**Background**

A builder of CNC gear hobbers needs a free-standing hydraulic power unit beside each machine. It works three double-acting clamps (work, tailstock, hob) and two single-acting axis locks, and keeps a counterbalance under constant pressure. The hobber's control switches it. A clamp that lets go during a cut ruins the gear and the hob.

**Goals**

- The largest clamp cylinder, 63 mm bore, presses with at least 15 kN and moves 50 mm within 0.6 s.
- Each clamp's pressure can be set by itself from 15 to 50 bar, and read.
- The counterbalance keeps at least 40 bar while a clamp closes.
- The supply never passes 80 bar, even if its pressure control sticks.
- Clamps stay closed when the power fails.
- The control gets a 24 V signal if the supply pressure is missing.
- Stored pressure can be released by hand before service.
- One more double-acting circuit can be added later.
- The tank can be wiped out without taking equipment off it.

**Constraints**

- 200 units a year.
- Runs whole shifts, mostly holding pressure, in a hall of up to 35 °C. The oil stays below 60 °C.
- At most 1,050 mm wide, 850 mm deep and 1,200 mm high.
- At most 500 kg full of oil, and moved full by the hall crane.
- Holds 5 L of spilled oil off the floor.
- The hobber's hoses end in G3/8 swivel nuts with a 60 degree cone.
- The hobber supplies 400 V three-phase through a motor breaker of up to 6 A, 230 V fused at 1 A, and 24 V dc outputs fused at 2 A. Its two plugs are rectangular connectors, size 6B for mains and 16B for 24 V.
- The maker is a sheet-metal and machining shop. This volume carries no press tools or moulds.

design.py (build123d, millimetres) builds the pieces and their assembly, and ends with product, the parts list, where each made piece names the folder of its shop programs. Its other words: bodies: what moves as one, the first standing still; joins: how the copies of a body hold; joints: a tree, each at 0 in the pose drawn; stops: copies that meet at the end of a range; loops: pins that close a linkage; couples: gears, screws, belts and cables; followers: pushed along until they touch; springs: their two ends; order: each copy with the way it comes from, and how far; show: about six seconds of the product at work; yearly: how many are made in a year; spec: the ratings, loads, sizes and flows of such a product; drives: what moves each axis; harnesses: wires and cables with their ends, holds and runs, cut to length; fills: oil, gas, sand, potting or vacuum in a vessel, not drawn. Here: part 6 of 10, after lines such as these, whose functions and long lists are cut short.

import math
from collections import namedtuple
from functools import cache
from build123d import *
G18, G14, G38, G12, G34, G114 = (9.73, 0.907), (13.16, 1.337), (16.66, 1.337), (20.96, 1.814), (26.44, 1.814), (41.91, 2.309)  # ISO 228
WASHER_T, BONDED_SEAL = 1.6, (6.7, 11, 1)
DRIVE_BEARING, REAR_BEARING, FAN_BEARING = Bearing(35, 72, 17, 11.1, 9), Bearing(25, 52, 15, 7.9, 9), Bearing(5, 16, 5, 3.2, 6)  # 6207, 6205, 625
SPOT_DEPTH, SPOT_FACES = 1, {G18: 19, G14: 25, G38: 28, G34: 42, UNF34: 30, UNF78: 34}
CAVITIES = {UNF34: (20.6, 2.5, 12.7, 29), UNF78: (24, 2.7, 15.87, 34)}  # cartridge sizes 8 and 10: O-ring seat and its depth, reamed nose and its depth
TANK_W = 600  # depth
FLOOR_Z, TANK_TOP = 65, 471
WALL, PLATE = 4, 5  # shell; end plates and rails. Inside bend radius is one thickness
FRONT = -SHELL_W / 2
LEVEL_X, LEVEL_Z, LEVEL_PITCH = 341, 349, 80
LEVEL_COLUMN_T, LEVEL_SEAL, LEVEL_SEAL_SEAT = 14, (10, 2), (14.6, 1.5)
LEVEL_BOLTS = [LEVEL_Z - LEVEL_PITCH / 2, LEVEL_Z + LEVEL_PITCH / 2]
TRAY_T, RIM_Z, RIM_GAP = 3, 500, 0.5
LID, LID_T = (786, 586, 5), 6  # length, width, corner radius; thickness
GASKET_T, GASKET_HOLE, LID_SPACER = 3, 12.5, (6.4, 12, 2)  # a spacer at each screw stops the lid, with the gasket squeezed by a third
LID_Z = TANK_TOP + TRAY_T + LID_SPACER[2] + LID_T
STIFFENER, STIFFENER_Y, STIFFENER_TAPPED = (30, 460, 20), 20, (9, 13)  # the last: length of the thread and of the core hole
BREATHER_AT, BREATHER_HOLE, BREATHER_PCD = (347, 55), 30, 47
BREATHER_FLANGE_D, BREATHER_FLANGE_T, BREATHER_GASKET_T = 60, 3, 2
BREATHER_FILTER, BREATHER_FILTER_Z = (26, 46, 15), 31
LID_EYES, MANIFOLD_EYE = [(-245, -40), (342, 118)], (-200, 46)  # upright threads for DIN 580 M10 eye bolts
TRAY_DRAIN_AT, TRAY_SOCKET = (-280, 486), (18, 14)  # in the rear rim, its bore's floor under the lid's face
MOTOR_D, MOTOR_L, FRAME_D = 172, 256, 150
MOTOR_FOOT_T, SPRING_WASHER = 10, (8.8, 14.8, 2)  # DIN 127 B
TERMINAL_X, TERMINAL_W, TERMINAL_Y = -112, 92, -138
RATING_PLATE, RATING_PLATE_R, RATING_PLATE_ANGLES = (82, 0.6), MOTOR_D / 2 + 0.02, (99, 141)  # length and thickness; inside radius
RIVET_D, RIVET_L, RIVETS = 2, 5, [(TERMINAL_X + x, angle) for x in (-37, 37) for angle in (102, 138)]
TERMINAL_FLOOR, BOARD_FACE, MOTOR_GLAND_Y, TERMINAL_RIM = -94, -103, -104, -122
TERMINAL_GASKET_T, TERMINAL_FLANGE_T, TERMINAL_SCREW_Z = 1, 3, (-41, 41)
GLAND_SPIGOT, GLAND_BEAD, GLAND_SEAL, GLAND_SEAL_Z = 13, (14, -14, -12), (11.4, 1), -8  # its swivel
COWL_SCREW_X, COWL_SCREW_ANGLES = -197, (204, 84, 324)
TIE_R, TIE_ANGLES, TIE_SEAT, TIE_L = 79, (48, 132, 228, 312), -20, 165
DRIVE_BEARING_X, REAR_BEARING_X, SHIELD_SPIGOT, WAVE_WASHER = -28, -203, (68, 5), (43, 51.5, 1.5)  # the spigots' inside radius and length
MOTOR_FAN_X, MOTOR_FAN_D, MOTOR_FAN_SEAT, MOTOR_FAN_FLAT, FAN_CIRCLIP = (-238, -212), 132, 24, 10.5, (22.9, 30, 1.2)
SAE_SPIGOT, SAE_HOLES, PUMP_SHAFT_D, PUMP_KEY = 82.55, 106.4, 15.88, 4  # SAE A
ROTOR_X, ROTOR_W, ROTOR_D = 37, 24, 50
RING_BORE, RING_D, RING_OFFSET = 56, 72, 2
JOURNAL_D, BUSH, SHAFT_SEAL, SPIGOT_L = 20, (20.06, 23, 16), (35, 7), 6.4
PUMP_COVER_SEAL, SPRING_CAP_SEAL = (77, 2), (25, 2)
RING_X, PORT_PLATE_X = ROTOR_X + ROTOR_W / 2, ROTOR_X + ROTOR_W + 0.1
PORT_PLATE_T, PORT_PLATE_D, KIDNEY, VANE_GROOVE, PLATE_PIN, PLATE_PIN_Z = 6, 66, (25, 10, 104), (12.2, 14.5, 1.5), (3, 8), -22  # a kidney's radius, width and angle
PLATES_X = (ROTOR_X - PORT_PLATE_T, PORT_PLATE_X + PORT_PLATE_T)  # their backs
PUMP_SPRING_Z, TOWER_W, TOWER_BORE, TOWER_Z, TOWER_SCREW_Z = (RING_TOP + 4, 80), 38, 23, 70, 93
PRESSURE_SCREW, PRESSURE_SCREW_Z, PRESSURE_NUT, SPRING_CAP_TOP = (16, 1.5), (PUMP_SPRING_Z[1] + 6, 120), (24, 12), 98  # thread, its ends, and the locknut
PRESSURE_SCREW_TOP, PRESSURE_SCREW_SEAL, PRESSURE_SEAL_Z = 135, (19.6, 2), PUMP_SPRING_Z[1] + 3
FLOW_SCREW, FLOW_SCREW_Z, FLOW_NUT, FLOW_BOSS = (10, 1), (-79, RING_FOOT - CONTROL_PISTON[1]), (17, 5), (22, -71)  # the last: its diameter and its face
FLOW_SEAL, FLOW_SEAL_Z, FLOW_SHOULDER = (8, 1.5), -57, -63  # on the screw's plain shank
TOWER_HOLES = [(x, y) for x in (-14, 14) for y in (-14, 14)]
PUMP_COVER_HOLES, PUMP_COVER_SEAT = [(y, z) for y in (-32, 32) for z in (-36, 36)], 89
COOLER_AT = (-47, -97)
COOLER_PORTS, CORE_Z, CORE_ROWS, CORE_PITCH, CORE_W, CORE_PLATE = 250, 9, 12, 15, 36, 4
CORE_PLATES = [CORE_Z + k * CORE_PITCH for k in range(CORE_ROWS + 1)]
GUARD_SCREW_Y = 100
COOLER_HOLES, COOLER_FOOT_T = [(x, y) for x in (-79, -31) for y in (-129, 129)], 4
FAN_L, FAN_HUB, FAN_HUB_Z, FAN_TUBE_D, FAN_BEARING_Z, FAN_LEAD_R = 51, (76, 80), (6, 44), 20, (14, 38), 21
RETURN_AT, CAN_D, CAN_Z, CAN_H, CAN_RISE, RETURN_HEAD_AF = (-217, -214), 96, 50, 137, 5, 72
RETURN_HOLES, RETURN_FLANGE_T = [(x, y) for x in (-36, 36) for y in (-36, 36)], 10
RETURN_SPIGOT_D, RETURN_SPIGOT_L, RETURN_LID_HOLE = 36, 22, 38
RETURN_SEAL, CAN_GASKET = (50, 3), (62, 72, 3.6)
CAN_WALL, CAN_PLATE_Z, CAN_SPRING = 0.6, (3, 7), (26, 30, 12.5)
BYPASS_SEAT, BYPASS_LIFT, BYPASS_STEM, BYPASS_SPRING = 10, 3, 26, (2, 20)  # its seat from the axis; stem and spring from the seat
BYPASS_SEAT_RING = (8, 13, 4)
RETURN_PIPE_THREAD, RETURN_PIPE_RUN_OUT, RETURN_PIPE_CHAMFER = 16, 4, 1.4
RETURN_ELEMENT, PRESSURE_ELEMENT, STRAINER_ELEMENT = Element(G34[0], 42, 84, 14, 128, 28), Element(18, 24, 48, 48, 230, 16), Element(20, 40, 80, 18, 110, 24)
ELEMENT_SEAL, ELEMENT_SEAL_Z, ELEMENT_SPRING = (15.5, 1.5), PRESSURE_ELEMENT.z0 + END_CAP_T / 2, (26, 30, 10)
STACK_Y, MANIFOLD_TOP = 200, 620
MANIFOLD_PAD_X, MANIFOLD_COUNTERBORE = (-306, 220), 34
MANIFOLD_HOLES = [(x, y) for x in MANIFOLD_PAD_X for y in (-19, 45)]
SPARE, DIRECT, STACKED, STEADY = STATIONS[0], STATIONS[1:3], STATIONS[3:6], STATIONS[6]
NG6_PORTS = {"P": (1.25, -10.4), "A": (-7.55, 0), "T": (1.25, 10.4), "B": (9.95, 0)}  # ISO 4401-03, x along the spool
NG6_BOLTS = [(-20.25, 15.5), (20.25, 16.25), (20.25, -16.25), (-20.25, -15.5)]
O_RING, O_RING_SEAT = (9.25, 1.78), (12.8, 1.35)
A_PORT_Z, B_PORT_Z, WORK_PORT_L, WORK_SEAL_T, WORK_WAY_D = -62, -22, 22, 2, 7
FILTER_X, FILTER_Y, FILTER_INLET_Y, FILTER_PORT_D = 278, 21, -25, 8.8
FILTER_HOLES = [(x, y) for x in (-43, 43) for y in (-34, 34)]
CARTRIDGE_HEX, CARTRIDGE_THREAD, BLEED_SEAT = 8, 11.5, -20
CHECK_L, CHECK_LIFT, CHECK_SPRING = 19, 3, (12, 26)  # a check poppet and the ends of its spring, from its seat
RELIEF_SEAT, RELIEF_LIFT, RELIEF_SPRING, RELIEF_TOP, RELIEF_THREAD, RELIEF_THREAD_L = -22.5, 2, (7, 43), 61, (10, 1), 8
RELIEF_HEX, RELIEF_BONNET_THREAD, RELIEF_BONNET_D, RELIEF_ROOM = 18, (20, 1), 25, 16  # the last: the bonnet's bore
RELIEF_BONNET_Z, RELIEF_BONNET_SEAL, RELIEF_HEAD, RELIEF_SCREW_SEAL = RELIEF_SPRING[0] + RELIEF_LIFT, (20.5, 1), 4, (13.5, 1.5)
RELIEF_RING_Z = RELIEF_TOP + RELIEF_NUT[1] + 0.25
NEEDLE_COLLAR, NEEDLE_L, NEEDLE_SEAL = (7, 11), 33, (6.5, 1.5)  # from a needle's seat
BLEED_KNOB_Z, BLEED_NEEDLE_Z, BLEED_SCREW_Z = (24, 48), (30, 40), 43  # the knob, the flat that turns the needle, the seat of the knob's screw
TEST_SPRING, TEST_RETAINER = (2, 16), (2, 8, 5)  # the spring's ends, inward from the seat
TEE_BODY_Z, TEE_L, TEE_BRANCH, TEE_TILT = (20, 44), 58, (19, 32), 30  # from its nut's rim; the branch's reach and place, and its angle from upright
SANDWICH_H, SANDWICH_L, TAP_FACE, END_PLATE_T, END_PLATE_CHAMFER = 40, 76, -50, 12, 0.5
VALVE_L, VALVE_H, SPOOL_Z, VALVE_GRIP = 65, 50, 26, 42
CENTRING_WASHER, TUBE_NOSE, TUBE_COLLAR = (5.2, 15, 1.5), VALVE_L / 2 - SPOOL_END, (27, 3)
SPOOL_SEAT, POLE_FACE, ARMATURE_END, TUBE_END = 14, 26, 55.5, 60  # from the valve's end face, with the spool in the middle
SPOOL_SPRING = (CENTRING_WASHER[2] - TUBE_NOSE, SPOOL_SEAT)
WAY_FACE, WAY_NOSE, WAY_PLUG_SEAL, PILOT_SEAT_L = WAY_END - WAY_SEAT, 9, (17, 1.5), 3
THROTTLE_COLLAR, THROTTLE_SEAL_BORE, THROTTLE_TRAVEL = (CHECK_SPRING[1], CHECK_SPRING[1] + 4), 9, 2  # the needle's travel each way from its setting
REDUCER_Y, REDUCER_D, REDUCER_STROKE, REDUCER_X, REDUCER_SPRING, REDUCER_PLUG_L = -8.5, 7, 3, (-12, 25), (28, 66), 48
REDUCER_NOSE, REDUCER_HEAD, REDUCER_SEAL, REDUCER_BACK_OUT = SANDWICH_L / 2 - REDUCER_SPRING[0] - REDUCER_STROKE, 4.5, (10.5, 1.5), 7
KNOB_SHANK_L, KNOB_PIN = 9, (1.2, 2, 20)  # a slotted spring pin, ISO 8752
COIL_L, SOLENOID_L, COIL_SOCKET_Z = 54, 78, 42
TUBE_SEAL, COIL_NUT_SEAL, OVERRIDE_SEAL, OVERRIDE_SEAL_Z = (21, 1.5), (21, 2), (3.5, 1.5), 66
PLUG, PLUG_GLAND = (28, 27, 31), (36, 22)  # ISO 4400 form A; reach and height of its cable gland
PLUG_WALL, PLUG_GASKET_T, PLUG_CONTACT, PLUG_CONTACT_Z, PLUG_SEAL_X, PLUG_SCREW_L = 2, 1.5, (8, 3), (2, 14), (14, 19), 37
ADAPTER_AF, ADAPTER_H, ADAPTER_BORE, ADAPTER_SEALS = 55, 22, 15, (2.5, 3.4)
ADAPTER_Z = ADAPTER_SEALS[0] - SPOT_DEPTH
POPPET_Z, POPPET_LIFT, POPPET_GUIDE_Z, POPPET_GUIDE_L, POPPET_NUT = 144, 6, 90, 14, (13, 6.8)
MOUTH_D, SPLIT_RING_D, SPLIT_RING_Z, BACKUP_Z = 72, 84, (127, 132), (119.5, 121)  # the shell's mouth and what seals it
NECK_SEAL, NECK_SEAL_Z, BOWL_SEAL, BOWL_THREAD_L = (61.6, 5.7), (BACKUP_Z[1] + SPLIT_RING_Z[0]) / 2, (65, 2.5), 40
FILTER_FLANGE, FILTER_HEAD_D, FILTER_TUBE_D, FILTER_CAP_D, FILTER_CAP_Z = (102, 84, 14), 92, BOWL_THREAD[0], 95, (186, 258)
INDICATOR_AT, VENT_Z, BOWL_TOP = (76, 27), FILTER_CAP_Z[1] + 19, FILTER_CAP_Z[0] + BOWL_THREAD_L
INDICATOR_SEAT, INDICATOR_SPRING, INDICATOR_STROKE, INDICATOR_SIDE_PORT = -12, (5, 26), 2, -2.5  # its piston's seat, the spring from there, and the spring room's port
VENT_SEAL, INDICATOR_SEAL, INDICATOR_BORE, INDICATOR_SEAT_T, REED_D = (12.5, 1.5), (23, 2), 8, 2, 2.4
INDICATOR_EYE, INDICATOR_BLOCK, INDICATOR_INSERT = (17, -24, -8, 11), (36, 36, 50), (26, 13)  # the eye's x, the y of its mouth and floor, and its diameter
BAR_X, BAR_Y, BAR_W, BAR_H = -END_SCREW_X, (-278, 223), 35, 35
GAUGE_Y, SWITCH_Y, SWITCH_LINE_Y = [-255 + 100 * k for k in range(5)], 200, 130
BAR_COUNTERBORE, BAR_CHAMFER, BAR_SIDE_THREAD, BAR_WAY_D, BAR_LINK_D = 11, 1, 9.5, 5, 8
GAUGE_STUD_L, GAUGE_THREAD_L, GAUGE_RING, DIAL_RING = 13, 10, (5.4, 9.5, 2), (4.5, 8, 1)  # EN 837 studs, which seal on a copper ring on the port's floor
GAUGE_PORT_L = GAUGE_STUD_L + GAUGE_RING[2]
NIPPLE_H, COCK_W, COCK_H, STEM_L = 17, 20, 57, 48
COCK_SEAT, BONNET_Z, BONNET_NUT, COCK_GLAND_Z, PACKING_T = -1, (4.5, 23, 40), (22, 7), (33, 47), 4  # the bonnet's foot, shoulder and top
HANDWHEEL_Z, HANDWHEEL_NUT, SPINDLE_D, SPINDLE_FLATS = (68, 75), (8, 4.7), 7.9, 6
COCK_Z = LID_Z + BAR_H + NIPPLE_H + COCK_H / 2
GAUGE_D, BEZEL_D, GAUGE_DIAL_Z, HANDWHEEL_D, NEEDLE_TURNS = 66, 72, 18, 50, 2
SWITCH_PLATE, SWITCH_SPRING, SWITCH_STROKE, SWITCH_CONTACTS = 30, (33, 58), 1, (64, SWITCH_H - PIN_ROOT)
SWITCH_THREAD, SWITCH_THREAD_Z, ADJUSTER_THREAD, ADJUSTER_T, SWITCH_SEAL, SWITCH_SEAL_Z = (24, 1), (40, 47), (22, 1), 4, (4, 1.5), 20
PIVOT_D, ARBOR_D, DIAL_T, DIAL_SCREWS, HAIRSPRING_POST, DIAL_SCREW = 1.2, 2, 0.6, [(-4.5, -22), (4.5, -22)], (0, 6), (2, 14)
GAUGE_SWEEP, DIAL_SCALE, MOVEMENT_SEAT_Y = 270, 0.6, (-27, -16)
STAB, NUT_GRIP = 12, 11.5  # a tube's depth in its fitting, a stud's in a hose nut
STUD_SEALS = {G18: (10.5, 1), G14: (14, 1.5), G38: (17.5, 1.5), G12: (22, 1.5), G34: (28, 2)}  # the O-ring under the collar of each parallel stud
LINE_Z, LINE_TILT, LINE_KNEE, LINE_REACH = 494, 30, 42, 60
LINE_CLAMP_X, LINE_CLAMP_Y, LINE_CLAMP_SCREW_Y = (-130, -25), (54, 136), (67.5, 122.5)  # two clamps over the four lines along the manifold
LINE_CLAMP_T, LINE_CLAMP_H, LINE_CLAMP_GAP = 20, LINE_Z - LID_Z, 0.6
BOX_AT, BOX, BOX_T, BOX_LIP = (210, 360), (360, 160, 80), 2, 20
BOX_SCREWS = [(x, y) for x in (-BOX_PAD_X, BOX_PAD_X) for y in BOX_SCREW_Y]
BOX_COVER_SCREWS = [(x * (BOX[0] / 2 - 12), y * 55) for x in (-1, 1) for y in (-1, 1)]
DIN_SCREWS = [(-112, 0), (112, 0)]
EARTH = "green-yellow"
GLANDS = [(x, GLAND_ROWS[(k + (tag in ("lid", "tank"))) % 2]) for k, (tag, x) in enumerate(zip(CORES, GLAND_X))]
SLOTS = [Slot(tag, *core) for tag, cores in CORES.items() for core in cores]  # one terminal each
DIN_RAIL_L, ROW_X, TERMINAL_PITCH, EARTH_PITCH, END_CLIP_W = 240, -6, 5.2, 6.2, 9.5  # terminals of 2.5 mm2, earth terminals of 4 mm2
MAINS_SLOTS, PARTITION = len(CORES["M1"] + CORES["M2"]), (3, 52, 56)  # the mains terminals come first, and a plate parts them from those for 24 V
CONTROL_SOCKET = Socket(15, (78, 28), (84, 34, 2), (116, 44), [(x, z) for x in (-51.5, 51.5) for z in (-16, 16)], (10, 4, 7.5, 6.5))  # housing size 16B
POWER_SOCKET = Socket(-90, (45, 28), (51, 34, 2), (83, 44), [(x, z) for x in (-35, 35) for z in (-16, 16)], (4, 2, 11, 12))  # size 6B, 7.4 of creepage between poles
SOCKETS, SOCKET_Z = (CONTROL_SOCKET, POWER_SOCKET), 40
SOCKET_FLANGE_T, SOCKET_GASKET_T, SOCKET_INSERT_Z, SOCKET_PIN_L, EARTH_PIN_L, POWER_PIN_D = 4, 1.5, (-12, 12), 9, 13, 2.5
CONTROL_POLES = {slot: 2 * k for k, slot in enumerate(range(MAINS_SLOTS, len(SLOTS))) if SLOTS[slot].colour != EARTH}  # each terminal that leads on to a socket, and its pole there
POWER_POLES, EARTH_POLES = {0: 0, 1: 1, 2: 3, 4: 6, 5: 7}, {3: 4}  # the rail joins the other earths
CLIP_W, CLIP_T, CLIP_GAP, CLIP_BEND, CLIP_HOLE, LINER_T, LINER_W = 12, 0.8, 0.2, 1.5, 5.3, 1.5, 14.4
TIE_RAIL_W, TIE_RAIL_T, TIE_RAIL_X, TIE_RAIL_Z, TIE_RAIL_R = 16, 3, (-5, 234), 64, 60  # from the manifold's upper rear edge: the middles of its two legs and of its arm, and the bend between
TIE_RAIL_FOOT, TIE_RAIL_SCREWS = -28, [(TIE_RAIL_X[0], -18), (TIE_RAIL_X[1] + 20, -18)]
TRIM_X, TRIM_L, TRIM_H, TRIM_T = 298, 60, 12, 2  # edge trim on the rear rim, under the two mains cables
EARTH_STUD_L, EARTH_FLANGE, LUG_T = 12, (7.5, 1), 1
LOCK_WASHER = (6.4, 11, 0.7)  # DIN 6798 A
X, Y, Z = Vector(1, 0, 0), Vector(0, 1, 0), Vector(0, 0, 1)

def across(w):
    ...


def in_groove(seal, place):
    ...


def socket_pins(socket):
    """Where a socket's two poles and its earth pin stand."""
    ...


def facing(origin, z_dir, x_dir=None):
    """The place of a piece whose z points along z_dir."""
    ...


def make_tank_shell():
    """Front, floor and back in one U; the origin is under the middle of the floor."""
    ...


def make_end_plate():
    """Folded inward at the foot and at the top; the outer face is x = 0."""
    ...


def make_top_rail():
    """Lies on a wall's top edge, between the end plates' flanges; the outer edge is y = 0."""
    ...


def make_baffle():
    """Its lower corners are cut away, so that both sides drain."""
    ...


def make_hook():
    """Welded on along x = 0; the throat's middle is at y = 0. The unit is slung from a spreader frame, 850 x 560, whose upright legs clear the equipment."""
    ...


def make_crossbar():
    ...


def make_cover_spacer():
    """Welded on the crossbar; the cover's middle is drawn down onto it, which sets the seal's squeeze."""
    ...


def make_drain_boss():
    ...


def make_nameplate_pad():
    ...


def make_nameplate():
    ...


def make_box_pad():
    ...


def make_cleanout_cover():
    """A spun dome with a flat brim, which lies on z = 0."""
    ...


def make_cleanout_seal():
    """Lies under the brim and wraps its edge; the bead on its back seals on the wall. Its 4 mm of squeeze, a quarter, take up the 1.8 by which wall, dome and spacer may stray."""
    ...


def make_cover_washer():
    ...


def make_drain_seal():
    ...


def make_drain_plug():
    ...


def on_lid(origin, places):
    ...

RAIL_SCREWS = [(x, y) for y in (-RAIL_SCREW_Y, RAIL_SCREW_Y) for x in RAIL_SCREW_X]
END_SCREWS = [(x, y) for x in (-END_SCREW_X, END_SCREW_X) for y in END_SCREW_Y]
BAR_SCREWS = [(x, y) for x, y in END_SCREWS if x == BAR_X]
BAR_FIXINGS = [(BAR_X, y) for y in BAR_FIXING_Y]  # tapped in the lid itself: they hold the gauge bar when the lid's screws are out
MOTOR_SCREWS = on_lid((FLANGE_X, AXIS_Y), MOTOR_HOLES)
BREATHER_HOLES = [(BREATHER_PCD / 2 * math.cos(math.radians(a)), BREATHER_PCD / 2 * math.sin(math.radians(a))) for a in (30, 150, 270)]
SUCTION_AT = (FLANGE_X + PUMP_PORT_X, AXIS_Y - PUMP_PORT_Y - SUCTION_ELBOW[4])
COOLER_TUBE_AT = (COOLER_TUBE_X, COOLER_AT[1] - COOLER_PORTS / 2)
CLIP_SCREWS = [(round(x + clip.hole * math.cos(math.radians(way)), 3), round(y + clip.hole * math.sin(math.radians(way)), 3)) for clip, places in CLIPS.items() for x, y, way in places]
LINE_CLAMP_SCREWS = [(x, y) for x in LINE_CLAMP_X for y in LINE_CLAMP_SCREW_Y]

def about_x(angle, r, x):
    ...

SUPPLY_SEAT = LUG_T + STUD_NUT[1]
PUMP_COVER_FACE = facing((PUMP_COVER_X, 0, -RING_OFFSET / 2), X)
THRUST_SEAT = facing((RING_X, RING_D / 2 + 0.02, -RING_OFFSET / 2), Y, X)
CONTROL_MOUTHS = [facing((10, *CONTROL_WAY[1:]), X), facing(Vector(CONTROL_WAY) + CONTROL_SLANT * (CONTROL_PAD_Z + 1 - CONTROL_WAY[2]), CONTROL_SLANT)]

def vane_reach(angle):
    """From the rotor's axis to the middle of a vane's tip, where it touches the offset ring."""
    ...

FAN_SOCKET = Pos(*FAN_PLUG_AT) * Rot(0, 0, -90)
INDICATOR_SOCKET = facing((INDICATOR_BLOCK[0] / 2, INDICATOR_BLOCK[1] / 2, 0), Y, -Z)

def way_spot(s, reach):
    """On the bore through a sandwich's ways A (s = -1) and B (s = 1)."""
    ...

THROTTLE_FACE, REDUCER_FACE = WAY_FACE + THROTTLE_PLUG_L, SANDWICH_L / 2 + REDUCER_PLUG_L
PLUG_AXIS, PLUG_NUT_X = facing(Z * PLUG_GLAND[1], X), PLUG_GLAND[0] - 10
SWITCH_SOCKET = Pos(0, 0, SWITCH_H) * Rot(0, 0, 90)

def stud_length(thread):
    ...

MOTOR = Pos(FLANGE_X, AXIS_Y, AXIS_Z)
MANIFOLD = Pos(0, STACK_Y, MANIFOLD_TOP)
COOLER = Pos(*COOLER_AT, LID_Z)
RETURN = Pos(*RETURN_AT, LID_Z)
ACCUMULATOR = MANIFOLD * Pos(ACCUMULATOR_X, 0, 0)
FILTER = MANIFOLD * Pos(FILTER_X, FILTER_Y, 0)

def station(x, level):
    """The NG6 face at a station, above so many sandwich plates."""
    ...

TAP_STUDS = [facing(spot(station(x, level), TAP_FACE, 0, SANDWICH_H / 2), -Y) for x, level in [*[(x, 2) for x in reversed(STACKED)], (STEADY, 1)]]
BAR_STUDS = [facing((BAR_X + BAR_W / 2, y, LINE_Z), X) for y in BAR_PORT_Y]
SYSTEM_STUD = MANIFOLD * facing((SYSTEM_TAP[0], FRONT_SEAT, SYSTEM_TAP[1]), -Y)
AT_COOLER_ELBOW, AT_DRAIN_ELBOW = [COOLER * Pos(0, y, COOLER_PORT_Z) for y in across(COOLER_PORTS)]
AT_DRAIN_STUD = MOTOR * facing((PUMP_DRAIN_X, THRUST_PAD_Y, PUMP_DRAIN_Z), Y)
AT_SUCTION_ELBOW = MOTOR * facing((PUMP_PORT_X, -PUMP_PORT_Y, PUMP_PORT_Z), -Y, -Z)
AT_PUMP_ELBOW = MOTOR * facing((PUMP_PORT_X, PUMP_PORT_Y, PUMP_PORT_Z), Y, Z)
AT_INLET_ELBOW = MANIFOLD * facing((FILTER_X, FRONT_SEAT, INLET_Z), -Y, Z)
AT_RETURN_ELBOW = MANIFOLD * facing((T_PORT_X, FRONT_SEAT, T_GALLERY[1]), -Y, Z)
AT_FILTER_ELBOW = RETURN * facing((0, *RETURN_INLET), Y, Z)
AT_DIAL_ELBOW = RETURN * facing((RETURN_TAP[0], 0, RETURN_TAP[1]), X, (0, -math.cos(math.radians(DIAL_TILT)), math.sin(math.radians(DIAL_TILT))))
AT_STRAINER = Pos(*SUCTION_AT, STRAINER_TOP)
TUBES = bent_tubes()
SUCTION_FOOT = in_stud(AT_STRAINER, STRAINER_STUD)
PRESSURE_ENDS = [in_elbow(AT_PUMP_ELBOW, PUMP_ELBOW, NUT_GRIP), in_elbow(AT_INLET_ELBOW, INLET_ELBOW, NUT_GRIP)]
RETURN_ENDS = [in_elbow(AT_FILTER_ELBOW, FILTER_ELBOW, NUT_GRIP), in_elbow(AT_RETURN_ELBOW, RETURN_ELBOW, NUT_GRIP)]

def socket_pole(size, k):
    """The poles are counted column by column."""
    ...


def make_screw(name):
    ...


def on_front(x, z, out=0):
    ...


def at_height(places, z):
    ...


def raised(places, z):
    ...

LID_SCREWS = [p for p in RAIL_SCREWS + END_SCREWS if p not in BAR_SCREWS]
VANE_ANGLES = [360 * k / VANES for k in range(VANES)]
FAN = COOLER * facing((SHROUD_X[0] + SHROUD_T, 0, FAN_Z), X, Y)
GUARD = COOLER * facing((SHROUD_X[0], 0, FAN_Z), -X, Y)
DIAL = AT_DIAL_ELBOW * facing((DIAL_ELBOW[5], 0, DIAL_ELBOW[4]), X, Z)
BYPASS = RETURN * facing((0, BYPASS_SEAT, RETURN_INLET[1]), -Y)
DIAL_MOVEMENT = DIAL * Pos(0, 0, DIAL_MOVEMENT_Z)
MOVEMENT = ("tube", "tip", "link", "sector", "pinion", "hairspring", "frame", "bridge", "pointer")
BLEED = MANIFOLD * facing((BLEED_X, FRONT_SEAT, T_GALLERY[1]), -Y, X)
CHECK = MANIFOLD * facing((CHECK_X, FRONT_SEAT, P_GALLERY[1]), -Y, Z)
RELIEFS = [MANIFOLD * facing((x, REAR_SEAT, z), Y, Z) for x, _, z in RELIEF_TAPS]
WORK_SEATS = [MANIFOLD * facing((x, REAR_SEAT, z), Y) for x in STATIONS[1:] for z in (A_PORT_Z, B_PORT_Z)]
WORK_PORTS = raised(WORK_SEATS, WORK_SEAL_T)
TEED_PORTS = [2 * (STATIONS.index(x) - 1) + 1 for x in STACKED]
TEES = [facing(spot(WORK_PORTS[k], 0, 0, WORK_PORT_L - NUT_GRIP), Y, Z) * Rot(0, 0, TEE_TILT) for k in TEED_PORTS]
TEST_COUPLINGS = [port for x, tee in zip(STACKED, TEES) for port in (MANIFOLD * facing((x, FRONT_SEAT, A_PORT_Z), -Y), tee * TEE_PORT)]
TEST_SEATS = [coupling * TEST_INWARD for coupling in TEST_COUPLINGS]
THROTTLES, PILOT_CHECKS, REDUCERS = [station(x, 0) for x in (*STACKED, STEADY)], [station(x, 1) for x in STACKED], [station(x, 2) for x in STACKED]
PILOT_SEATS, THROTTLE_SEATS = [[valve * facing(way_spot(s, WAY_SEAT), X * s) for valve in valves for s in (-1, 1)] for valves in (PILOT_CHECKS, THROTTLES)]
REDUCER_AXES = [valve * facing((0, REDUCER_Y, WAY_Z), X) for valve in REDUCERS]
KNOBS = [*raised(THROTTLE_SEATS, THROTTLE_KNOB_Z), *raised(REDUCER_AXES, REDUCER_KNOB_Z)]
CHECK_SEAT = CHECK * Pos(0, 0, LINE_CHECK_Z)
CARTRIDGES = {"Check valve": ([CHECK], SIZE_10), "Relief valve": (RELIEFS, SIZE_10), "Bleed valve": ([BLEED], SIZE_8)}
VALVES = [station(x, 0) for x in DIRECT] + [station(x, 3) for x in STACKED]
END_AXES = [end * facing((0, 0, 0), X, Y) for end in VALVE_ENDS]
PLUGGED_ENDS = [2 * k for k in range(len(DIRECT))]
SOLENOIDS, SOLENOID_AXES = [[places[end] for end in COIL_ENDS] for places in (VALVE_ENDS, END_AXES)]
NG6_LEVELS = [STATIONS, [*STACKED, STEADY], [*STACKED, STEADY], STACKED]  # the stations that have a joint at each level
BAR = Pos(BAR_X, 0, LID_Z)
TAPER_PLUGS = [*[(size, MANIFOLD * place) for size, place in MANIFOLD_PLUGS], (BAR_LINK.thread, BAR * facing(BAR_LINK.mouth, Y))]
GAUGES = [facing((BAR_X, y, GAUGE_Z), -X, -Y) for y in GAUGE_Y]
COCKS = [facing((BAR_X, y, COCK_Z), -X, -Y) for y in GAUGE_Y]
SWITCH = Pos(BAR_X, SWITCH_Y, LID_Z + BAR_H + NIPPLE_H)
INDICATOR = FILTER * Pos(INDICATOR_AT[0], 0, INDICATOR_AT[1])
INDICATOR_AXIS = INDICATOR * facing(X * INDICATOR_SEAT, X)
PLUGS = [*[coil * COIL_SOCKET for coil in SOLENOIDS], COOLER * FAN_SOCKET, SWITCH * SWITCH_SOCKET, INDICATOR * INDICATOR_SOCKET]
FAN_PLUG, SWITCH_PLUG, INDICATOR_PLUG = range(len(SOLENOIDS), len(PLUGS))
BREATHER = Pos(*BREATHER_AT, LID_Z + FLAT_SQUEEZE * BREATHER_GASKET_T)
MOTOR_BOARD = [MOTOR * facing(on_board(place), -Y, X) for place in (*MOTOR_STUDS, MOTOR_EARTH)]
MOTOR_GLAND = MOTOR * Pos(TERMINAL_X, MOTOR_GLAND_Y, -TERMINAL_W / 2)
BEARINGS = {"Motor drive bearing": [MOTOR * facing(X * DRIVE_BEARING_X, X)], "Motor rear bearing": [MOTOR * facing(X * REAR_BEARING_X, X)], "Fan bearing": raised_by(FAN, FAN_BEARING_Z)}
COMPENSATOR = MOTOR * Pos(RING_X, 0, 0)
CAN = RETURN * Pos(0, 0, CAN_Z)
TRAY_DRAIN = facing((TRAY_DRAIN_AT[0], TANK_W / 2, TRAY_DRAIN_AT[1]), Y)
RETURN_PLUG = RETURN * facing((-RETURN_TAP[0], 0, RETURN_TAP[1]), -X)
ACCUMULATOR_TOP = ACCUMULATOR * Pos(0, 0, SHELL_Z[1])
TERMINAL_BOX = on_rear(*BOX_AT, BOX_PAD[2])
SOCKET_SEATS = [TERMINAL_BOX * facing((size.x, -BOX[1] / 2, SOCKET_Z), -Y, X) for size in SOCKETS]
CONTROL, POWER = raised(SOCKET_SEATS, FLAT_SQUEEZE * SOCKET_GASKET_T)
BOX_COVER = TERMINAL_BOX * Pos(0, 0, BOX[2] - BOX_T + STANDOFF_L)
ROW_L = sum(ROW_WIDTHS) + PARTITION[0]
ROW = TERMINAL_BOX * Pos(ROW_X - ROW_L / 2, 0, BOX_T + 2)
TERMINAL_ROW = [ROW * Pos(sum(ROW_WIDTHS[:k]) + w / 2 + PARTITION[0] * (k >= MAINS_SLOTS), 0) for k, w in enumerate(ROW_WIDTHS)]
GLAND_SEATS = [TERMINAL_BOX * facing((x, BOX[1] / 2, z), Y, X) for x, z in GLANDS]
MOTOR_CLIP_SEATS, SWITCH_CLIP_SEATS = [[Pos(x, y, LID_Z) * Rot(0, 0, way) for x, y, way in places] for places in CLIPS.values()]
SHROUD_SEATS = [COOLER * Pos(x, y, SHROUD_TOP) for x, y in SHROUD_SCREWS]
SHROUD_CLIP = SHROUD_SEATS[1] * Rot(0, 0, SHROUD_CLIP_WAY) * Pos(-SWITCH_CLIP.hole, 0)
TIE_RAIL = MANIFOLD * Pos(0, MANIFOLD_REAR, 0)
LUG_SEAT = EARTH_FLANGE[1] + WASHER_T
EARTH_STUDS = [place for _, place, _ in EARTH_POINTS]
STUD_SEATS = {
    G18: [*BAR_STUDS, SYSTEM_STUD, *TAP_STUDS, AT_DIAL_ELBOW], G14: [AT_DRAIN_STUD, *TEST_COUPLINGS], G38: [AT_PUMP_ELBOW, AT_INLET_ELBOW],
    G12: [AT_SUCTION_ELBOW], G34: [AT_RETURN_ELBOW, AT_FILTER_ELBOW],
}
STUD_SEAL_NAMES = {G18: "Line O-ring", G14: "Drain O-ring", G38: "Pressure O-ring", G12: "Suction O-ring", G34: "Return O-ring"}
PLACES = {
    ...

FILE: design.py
    "Level seal": [on_front(LEVEL_X, z, out) for z in LEVEL_BOLTS for out in (LEVEL_SEAL_SEAT[1] / 2, LEVEL_COLUMN_T - LEVEL_SEAL_SEAT[1] / 2)],
    "Level bolt": [on_front(LEVEL_X, z, LEVEL_COLUMN_T) for z in LEVEL_BOLTS],
    "Level nut": [facing((LEVEL_X, FRONT + WALL, z), Y) for z in LEVEL_BOLTS],

    "Drip tray": [Pos(0, 0, TANK_TOP)],
    "Lid gasket": [Pos(0, 0, TANK_TOP + TRAY_T)],
    "Lid spacer": at_height(RAIL_SCREWS + END_SCREWS, TANK_TOP + TRAY_T),
    "Lid": [Pos(0, 0, LID_Z)],
    "Lid stiffener": [Pos(x, STIFFENER_Y, LID_Z - LID_T) for x, _ in MOTOR_SCREWS[::2]],
    "Manifold pad": [Pos(x, STACK_Y, LID_Z) for x in MANIFOLD_PAD_X],
    "Eye pad": at_height(LID_EYES, LID_Z - LID_T),
    "Tray socket": [TRAY_DRAIN],
    "Tray plug": raised([TRAY_DRAIN], TRAY_SOCKET[1]),
    "Lid washer": at_height(LID_SCREWS, LID_Z),
    "Lid screw": at_height(LID_SCREWS, LID_Z + BONDED_SEAL[2]),
    "Suction grommet": [Pos(*SUCTION_AT, LID_Z)],
    "Cooler grommet": [Pos(*COOLER_TUBE_AT, LID_Z)],
    "Breather gasket": [Pos(*BREATHER_AT, LID_Z)],
    "Breather neck": [BREATHER],
    "Breather cap": [BREATHER],
    "Breather filter": raised([BREATHER], BREATHER_FILTER_Z),
    "Breather screw": [BREATHER * Pos(x, y, BREATHER_FLANGE_T) for x, y in BREATHER_HOLES],

    **{name: [MOTOR] for name in ("Motor frame", "Motor terminal cover", "Motor plate", "Motor drive shield", "Motor rear shield", "Motor cowl", "Motor stator", "Motor winding", "Motor rotor",
                                  "Motor cage", "Motor shaft", "Motor fan", "Motor shaft seal", "Motor terminal board", "Pump body", "Pump cover", "Pump rotor", "Pump key", "Pump port plate", "Pump wear plate")},
    "Motor terminal stud": MOTOR_BOARD[:-1],
    "Motor star link": raised([MOTOR_BOARD[4]], SUPPLY_SEAT),
    "Motor earth screw": raised(MOTOR_BOARD[-1:], LUG_T),
    "Motor terminal gasket": [MOTOR * facing((TERMINAL_X, TERMINAL_RIM, 0), -Y, X)],
    "Motor cover screw": [MOTOR * facing((TERMINAL_X, TERMINAL_RIM - TERMINAL_GASKET_T - TERMINAL_FLANGE_T, z), -Y) for z in TERMINAL_SCREW_Z]
                         + [MOTOR * facing(about_x(a, MOTOR_D / 2, COWL_SCREW_X), about_x(a, 1, 0)) for a in COWL_SCREW_ANGLES],
    **{name: [MOTOR_GLAND] for name in ("Motor gland", "Motor gland stud")},
    "Motor gland seal": raised([MOTOR_GLAND], GLAND_SEAL_Z),
    "Motor tie bolt": [MOTOR * facing(about_x(a, TIE_R, TIE_SEAT), X) for a in TIE_ANGLES],
    **{name + part: places for name, places in BEARINGS.items() for part in ("", " race", " balls")},
    "Motor wave washer": raised(BEARINGS["Motor rear bearing"], -WAVE_WASHER[2]),
    "Motor fan circlip": [MOTOR * facing(X * MOTOR_FAN_X[0], -X, Z)],
    "Motor washer": at_height(MOTOR_SCREWS, LID_Z + MOTOR_FOOT_T),
    "Motor spring washer": at_height(MOTOR_SCREWS, LID_Z + MOTOR_FOOT_T + WASHER_T),
    "Motor screw": at_height(MOTOR_SCREWS, LID_Z + MOTOR_FOOT_T + WASHER_T + SPRING_WASHER[2]),

    "Motor rivet": [MOTOR * facing(about_x(a, RATING_PLATE_R + RATING_PLATE[1], x), about_x(a, 1, 0)) for x, a in RIVETS],
    "Pump ring": [MOTOR * Pos(ROTOR_X, 0, -RING_OFFSET)],
    "Pump vane": [MOTOR * Rot(a, 0, 0) * Pos(ROTOR_X + 0.05, vane_reach(a), 0) for a in VANE_ANGLES],
    **{name: [COMPENSATOR] for name in ("Pump spring cap", "Pressure screw", "Flow screw", "Pump spring seat", "Control piston")},
    "Pressure screw seal": raised([COMPENSATOR], PRESSURE_SEAL_Z),
    "Pressure locknut": raised([COMPENSATOR], SPRING_CAP_TOP),
    "Flow locknut": raised([COMPENSATOR], FLOW_BOSS[1] - FLOW_NUT[1]),
    "Flow seal": raised([COMPENSATOR], FLOW_SEAL_Z),
    "Pump spring": raised([COMPENSATOR], PUMP_SPRING_Z[0]),
    "Thrust block": [MOTOR * THRUST_SEAT],
    "Pump plug": [MOTOR * mouth for mouth in CONTROL_MOUTHS],
    "Pump plate pin": [MOTOR * facing((x, 0, PLATE_PIN_Z), X) for x in PLATES_X],
    "Pump bush": [MOTOR * facing(X * x, X) for x in (PLATES_X[0] - BUSH[2], PLATES_X[1])],
    "Pump shaft seal": [MOTOR * facing(X * -SPIGOT_L, X)],
    "Pump cover seal": [MOTOR * in_groove(PUMP_COVER_SEAL, PUMP_COVER_FACE)],
    "Spring cap seal": [MOTOR * in_groove(SPRING_CAP_SEAL, Pos(RING_X, 0, TOWER_Z))],
    "Housing screw": [MOTOR * facing((PUMP_COVER_SEAT, y, z), X) for y, z in PUMP_COVER_HOLES] + [FILTER * Pos(x, y, FILTER_FLANGE[2]) for x, y in FILTER_HOLES],
    "Spring cap screw": [MOTOR * Pos(RING_X + x, y, TOWER_SCREW_Z) for x, y in TOWER_HOLES],
    "Pump screw": [MOTOR * facing((10, y, 0), X) for y in across(SAE_HOLES)],

    "Cooler core": [COOLER],
    "Cooler fin": [COOLER * Pos(0, 0, z + CORE_PLATE / 2) for z in CORE_PLATES[:-1]],
    "Cooler shroud": [COOLER],
    "Shroud screw": SHROUD_SEATS[:1],
    **{name: [FAN] for name in ("Fan frame", "Fan stator", "Fan winding", "Fan shaft", "Fan cage")},
    "Fan circlip": raised([FAN], FAN_BEARING_Z[1] + FAN_BEARING.w),
    "Fan socket": [COOLER * FAN_SOCKET],
    "Fan pin": socket_pins(COOLER * FAN_SOCKET),
    "Fan rotor": [FAN],
    "Fan guard": [GUARD],
    "Guard screw": [GUARD * Pos(x, 0, 3) for x in (-GUARD_SCREW_Y, GUARD_SCREW_Y)],
    "Cooler screw": at_height(on_lid(COOLER_AT, COOLER_HOLES), LID_Z + COOLER_FOOT_T),

    "Return head": [RETURN],
    "Return head seal": [in_groove(RETURN_SEAL, RETURN)],
    "Bypass poppet": [BYPASS],
    "Bypass spring": raised([BYPASS], BYPASS_SPRING[0]),
    "Bypass seat": raised([BYPASS], -BYPASS_SEAT_RING[2]),
    "Return head plug": [RETURN_PLUG],
    "Return plug seal": [in_groove(STUD_SEALS[G18], RETURN_PLUG)],
    **{name: [CAN] for name in ("Return can", "Return can plate", "Return element", "Return core")},
    "Return can gasket": raised([CAN], CAN_PLATE_Z[0] - CAN_GASKET[2]),
    "Return can spring": raised([CAN], RETURN_ELEMENT.z1),
    "Return filter screw": at_height(on_lid(RETURN_AT, RETURN_HOLES), LID_Z + RETURN_FLANGE_T),
    "Return pipe": [RETURN * Pos(0, 0, RETURN_PIPE_THREAD - RETURN_SPIGOT_L)],
    **{name: [DIAL] for name in ("Dial stem", "Dial case", "Dial window")},
    **{f"Dial {part}": [DIAL_MOVEMENT] for part in (*MOVEMENT, "face")},
    "Dial screw": [DIAL_MOVEMENT * Pos(Vector(x, y, GAUGE_DIAL_Z) * DIAL_SCALE) for x, y in DIAL_SCREWS],

    "Manifold": [MANIFOLD],
    "Manifold screw": [MANIFOLD * Pos(x, y, -MANIFOLD_COUNTERBORE) for x, y in MANIFOLD_HOLES],
    **{name: [place for size, place in TAPER_PLUGS if size == thread] for name, thread in (("Small plug", G18), ("Port plug", G38), ("Gallery plug", G12))},
    "Work port seal": WORK_SEATS,
    "Work port": WORK_PORTS,
    "Port cap": [*raised([port for k, port in enumerate(WORK_PORTS) if k not in TEED_PORTS], WORK_PORT_L - NUT_GRIP), *raised(TEES, TEE_L - NUT_GRIP)],
    "Test tee": TEES,
    **{name: TEST_COUPLINGS for name in ("Test coupling body", "Test coupling cap")},
    "Test coupling poppet": TEST_SEATS,
    "Test coupling spring": raised(TEST_SEATS, TEST_SPRING[0]),
    "Test coupling retainer": raised(TEST_SEATS, TEST_SPRING[1]),
    **{f"{name} neck seal": raised(places, -CAVITIES[size.thread][1] / 2) for name, (places, size) in CARTRIDGES.items()},
    **{f"{name} nose seal": raised(places, size.nose_seal_z) for name, (places, size) in CARTRIDGES.items()},
    **{name: [CHECK] for name in ("Check valve body", "Check valve seat")},
    "Check valve poppet": [CHECK_SEAT],
    "Check valve spring": raised([CHECK_SEAT], CHECK_SPRING[0]),
    **{name: RELIEFS for name in ("Relief valve body", "Relief valve bonnet", "Relief valve poppet", "Relief valve screw")},
    "Relief valve bonnet seal": [in_groove(RELIEF_BONNET_SEAL, face) for face in raised(RELIEFS, RELIEF_HEX)],
    "Relief valve screw seal": raised(RELIEFS, RELIEF_SPRING[1] + RELIEF_HEAD / 2),
    "Relief valve spring": raised(RELIEFS, RELIEF_SPRING[0]),
    "Relief valve locknut": raised(RELIEFS, RELIEF_TOP),
    "Relief valve stop ring": raised(RELIEFS, RELIEF_RING_Z),
    "Bleed valve body": [BLEED * Rot(0, 0, 90)],
    **{name: [BLEED] for name in ("Bleed valve bush", "Bleed valve needle", "Bleed valve knob")},
    "Bleed valve needle seal": raised([BLEED], BLEED_SEAT + sum(NEEDLE_COLLAR) / 2),
    "Bleed valve screw": raised([BLEED], BLEED_SCREW_Z),
    "Valve O-ring": [station(x, level) * Pos(*port, O_RING_SEAT[1] / 2) for level, xs in enumerate(NG6_LEVELS) for x in xs for port in NG6_PORTS.values()]
                    + [FILTER * Pos(0, y, O_RING_SEAT[1] / 2) for y in (0, FILTER_INLET_Y)],
    "Blanking plate": [station(SPARE, 0)],
    "Pilot check": PILOT_CHECKS,
    **{name: PILOT_SEATS for name in ("Pilot poppet", "Pilot plug")},
    "Pilot seat": raised(PILOT_SEATS, -PILOT_SEAT_L),
    **{f"{name} plug seal": [in_groove(WAY_PLUG_SEAL, face) for face in raised(seats, WAY_FACE)] for name, seats in (("Pilot", PILOT_SEATS), ("Throttle", THROTTLE_SEATS))},
    "Pilot spring": raised(PILOT_SEATS, CHECK_SPRING[0]),
    "Pilot piston": [valve * facing(way_spot(0, 0), X) for valve in PILOT_CHECKS],
    "Throttle valve": THROTTLES,
    **{name: THROTTLE_SEATS for name in ("Throttle poppet", "Throttle needle", "Throttle plug")},
    "Throttle needle seal": raised(THROTTLE_SEATS, sum(THROTTLE_COLLAR) / 2),
    "Throttle spring": raised(THROTTLE_SEATS, CHECK_SPRING[0]),
    "Reducing valve": REDUCERS,
    **{name: REDUCER_AXES for name in ("Reducing spool", "Reducing screw", "Reducing bonnet")},
    "Reducing bonnet seal": [in_groove(WAY_PLUG_SEAL, face) for face in raised(REDUCER_AXES, SANDWICH_L / 2)],
    "Reducing screw seal": raised(REDUCER_AXES, REDUCER_SPRING[1] + REDUCER_HEAD / 2),
    "Reducing spring": raised(REDUCER_AXES, REDUCER_SPRING[0]),
    "Knob locknut": [*raised(THROTTLE_SEATS, THROTTLE_FACE), *raised(REDUCER_AXES, REDUCER_FACE)],
    "Valve knob": KNOBS,
    "Knob pin": [knob * facing((-KNOB_PIN[2] / 2, 0, KNOB_SHANK_L / 2), X, Y) for knob in KNOBS],
    "Tapping plate": [station(STEADY, 1)],
    "Crossover plate": [station(STEADY, 2)],
    "Valve body": VALVES,
    "Valve spool": [valve * Pos(0, 0, SPOOL_Z) for valve in VALVES],
    **{name: SOLENOIDS for name in ("Valve pole", "Valve core tube", "Valve coil", "Valve winding", "Valve yoke")},
    **{name: SOLENOID_AXES for name in ("Valve push pin", "Valve armature", "Valve override pin")},
    "Valve tube seal": [in_groove(TUBE_SEAL, axis) for axis in END_AXES],
    "Valve end plug": [END_AXES[end] for end in PLUGGED_ENDS],
    "Valve tube ring": raised(SOLENOID_AXES, POLE_FACE),
    "Valve override seal": raised(SOLENOID_AXES, OVERRIDE_SEAL_Z),
    "Coil nut": raised(SOLENOID_AXES, COIL_L),
    "Coil nut seal": [in_groove(COIL_NUT_SEAL, face) for face in raised(SOLENOID_AXES, COIL_L)],
    "Centring washer": raised(END_AXES, -TUBE_NOSE),
    "Valve spring": raised(END_AXES, SPOOL_SPRING[0]),
    "Plate screw": [station(SPARE, 0) * Pos(*bolt, END_PLATE_T) for bolt in NG6_BOLTS],
    "Valve screw": [valve * Pos(*bolt, VALVE_GRIP) for valve in VALVES[:2] for bolt in NG6_BOLTS],
    "Stack screw": [valve * Pos(*bolt, VALVE_GRIP) for valve in VALVES[2:] for bolt in NG6_BOLTS],
    "Short stack screw": [station(STEADY, 2) * Pos(*bolt, END_PLATE_T) for bolt in NG6_BOLTS],
    "Coil plug": PLUGS[:FAN_PLUG],
    "Fan plug": [PLUGS[FAN_PLUG]],
    "Switch plug": PLUGS[SWITCH_PLUG:],
    **{name: PLUGS for name in ("Plug gasket", "Plug insert")},
    "Plug contact": [pin for plug in PLUGS for pin in socket_pins(plug)],
    "Plug screw": raised(PLUGS, PLUG[2]),
    "Plug seal": raised([plug * PLUG_AXIS for plug in PLUGS], PLUG_SEAL_X[0]),
    "Plug nut": [plug * PLUG_AXIS for plug in PLUGS],

    **{name: [FILTER] for name in ("Filter housing", "Filter cap", "Filter element", "Filter core")},
    "Filter bowl seal": [FILTER * in_groove(BOWL_SEAL, facing(Z * BOWL_TOP, -Z))],
    "Element seal": raised([FILTER], ELEMENT_SEAL_Z),
    "Element spring": raised([FILTER], PRESSURE_ELEMENT.z1),
    "Filter vent": [FILTER * Pos(0, 0, VENT_Z)],
    "Vent seal": [FILTER * in_groove(VENT_SEAL, Pos(0, 0, VENT_Z))],
    "Filter indicator": [INDICATOR],
    "Indicator piston": [INDICATOR_AXIS],
    "Indicator seat": raised([INDICATOR_AXIS], -INDICATOR_SEAT_T),
    "Indicator seal": [INDICATOR * in_groove(INDICATOR_SEAL, facing((0, 0, 0), X))],
    "Indicator flag": [INDICATOR * facing((INDICATOR_EYE[0], INDICATOR_EYE[2], 0), -Y)],
    "Indicator button": [INDICATOR * facing(X * INDICATOR_BLOCK[0], X)],
    **{name: [INDICATOR * INDICATOR_SOCKET] for name in ("Indicator socket", "Indicator reed")},
    "Indicator pin": socket_pins(INDICATOR * INDICATOR_SOCKET),
    "Indicator spring": raised([INDICATOR_AXIS], INDICATOR_SPRING[0]),

    "Adapter seal": [ACCUMULATOR * Pos(0, 0, -SPOT_DEPTH)],
    "Accumulator adapter": [ACCUMULATOR * Pos(0, 0, ADAPTER_Z)],
    "Port seal": [ACCUMULATOR * Pos(0, 0, ADAPTER_Z + ADAPTER_H)],
    **{f"Accumulator {part}": [ACCUMULATOR] for part in ("shell", "bladder", "oil port", "rubber ring", "spacer", "locknut", "poppet")},
    **{f"Accumulator {part}": [ACCUMULATOR_TOP] for part in ("gas valve", "valve core", "sealing cap", "jam nut", "guard")},
    "Accumulator split ring": [ACCUMULATOR * Rot(0, 0, turn) for turn in (0, 180)],
    "Accumulator backup ring": raised([ACCUMULATOR], BACKUP_Z[0]),
    "Accumulator poppet nut": raised([ACCUMULATOR], POPPET_GUIDE_Z - POPPET_GUIDE_L - POPPET_NUT[1]),
    "Accumulator neck seal": raised([ACCUMULATOR], NECK_SEAL_Z),
    "Accumulator spring": [ACCUMULATOR * Pos(0, 0, POPPET_GUIDE_Z)],

    "Gauge bar": [BAR],
    "Bar screw": at_height(BAR_SCREWS, LID_Z + BAR_H - BAR_COUNTERBORE),
    "Bar fixing screw": at_height(BAR_FIXINGS, LID_Z + BAR_H - BAR_COUNTERBORE) + at_height(LINE_CLAMP_SCREWS, LINE_Z + LINE_CLAMP_H),
    "Gauge nipple": [Pos(BAR_X, y, LID_Z + BAR_H) for y in (*GAUGE_Y, SWITCH_Y)],
    "Gauge ring": [Pos(BAR_X, y, z) for z, ys in ((LID_Z + BAR_H - GAUGE_PORT_L, (*GAUGE_Y, SWITCH_Y)), (LID_Z + BAR_H + NIPPLE_H + GAUGE_STUD_L, (*GAUGE_Y, SWITCH_Y)),
                                                  (COCK_Z + COCK_H / 2 - GAUGE_PORT_L, GAUGE_Y)) for y in ys],
    "Dial ring": raised([DIAL], -stud_length(G18) - DIAL_RING[2]),
    **{STUD_SEAL_NAMES[size]: [in_groove(STUD_SEALS[size], seat) for seat in seats] for size, seats in STUD_SEATS.items()},
    **{name: COCKS for name in ("Cock body", "Cock bonnet", "Cock gland", "Cock spindle", "Cock handwheel")},
    "Cock locknut": raised(COCKS, BONNET_Z[1]),
    "Cock packing": raised(COCKS, BONNET_Z[2]),
    "Cock wheel nut": raised(COCKS, HANDWHEEL_Z[1]),
    **{f"Gauge {part}": GAUGES for part in (*MOVEMENT, "stem", "case", "bezel", "dial", "window", "marker")},
    "Gauge dial screw": [gauge * Pos(x, y, GAUGE_DIAL_Z) for gauge in GAUGES for x, y in DIAL_SCREWS],
    "Gauge fill plug": [gauge * facing(Y * GAUGE_D / 2, Y) for gauge in GAUGES],
    **{name: [SWITCH] for name in ("Pressure switch", "Switch housing", "Switch contacts", "Switch piston")},
    "Switch seal": raised([SWITCH], SWITCH_SEAL_Z),
    "Switch adjuster": raised([SWITCH], SWITCH_SPRING[1]),
    "Switch socket": [SWITCH * SWITCH_SOCKET],
    "Switch pin": socket_pins(SWITCH * SWITCH_SOCKET),
    "Switch spring": raised([SWITCH], SWITCH_SPRING[0]),

    "Line stud": [*BAR_STUDS, SYSTEM_STUD, *TAP_STUDS],
    "Drain stud": [AT_DRAIN_STUD],
    "Strainer stud": [AT_STRAINER],
    "Strainer": [AT_STRAINER],
    "Strainer core": [AT_STRAINER * Rot(180, 0, 0)],
    "Dial elbow": [AT_DIAL_ELBOW],
    "Cooler elbow": [AT_COOLER_ELBOW, AT_DRAIN_ELBOW],
    "Suction elbow": [AT_SUCTION_ELBOW],
    "Pump elbow": [AT_PUMP_ELBOW],
    "Inlet elbow": [AT_INLET_ELBOW],
    "Return elbow": [AT_RETURN_ELBOW],
    "Filter elbow": [AT_FILTER_ELBOW],
    **{name: [Pos(corners[0])] for name, (*_, corners) in TUBES.items()},
    "Line clamp": [facing((x, 0, LINE_Z - s * LINE_CLAMP_H), X * s, Y) for s in (1, -1) for x in LINE_CLAMP_X],
    "Suction pipe": [Pos(SUCTION_FOOT)],
    "Pressure hose": [Pos(PRESSURE_ENDS[0])],
    "Pressure hose end": [Pos(end) for end in PRESSURE_ENDS],
    "Return hose": [Pos(RETURN_ENDS[0])],
    "Return hose end": [Pos(end) for end in RETURN_ENDS],

    "Terminal box": [TERMINAL_BOX],
    "Box screw": [TERMINAL_BOX * Pos(x, y, BOX_T) for x, y in BOX_SCREWS],
    "Clinch nut": [TERMINAL_BOX * facing((x, y, 0), -Z) for x, y in DIN_SCREWS],
    "Cover standoff": [TERMINAL_BOX * Pos(x, y, BOX[2] - BOX_T) for x, y in BOX_COVER_SCREWS],
    "DIN rail": [TERMINAL_BOX * Pos(0, 0, BOX_T)],
    **{name: [place for place, slot in zip(TERMINAL_ROW, SLOTS) if slot.colour != EARTH] for name in ("Terminal", "Terminal clamp")},
    **{name: [place for place, slot in zip(TERMINAL_ROW, SLOTS) if slot.colour == EARTH] for name in ("Earth terminal", "Earth terminal clamp")},
    "End clip": [ROW * Pos(x, 0) for x in (-END_CLIP_W / 2, ROW_L + END_CLIP_W / 2)],
    "Partition": [TERMINAL_ROW[MAINS_SLOTS] * Pos(-(TERMINAL_PITCH + PARTITION[0]) / 2, 0)],
    "Power gland": GLAND_SEATS[:1],
    "Cable gland": GLAND_SEATS[1:-2],
    "Bond gland": GLAND_SEATS[-2:],
    "Gland nut": [TERMINAL_BOX * facing((x, BOX[1] / 2 - BOX_T, z), -Y, X) for x, z in GLANDS],
    **{name: [CONTROL] for name in ("Machine socket", "Socket insert")},
    **{name: [POWER] for name in ("Power socket", "Power insert")},

    "Socket contact": [CONTROL * Pos(*socket_pole(CONTROL_SOCKET, k)) for k in CONTROL_POLES.values()],
    **{name: [POWER * Pos(*socket_pole(POWER_SOCKET, k)) for k in poles.values()] for name, poles in (("Power contact", POWER_POLES), ("Earth contact", EARTH_POLES))},
    "Socket gasket": SOCKET_SEATS[:1],
    "Power socket gasket": SOCKET_SEATS[1:],
    "Socket screw": [place * Pos(x, y, SOCKET_FLANGE_T) for place, size in zip((CONTROL, POWER), SOCKETS) for x, y in size.holes],
    "Socket nut": [seat * facing((x, y, -BOX_T), -Z) for seat, size in zip(SOCKET_SEATS, SOCKETS) for x, y in size.holes],
    "Box gasket": raised([BOX_COVER], -GASKET_T),
    "Box cover": [BOX_COVER],
    "Panel screw": [TERMINAL_BOX * Pos(x, y, BOX_T + 1) for x, y in DIN_SCREWS] + [BOX_COVER * Pos(x, y, BOX_T) for x, y in BOX_COVER_SCREWS],

    **{f"{name} clip {part}": places for name, places in (("Motor cable", MOTOR_CLIP_SEATS), ("Switch cable", [*SWITCH_CLIP_SEATS, SHROUD_CLIP])) for part in ("band", "liner")},
    "Clip screw": raised([*at_height(CLIP_SCREWS, LID_Z), SHROUD_SEATS[1]], 2 * CLIP_T + CLIP_GAP) + [TIE_RAIL * facing((x, TIE_RAIL_T, z), Y) for x, z in TIE_RAIL_SCREWS],
    "Cable rail": [TIE_RAIL],
    "Edge trim": [Pos(TRIM_X, (TANK_W - TRAY_T) / 2, RIM_Z)],
    "Earth stud": EARTH_STUDS,
    "Earth washer": raised(EARTH_STUDS, EARTH_FLANGE[1]),
    "Earth lock washer": raised(EARTH_STUDS, LUG_SEAT + LUG_T),
    "Earth nut": raised(EARTH_STUDS, LUG_SEAT + LUG_T + LOCK_WASHER[2]),
}


def placed(name, piece):
    return [place * piece for place in PLACES[name]]


if __name__ == "__main__":
    assembly = Compound(children=[
        *placed("Tank shell", make_tank_shell()),  # Tank shell
        *placed("End plate", make_end_plate()),  # End plate
        *placed("Top rail", make_top_rail()),  # Top rail
        *placed("Baffle", make_baffle()),  # Baffle
        *placed("Hook", make_hook()),  # Hook
        *placed("Crossbar", make_crossbar()),  # Crossbar
        *placed("Cover spacer", make_cover_spacer()),  # Cover spacer
        *placed("Drain boss", make_drain_boss()),  # Drain boss
        *placed("Drain seal", make_drain_seal()),  # Drain seal
        *placed("Drain plug", make_drain_plug()),  # Drain plug
        *placed("Nameplate pad", make_nameplate_pad()),  # Nameplate pad
        *placed("Nameplate", make_nameplate()),  # Nameplate
        *placed("Box pad", make_box_pad()),  # Box pad
        *placed("Cleanout seal", make_cleanout_seal()),  # Cleanout seal
        *placed("Cleanout cover", make_cleanout_cover()),  # Cleanout cover
        *placed("Cover washer", make_cover_washer()),  # Cover washer
        *placed("Cover bolt", make_screw("Cover bolt")),  # Cover bolt
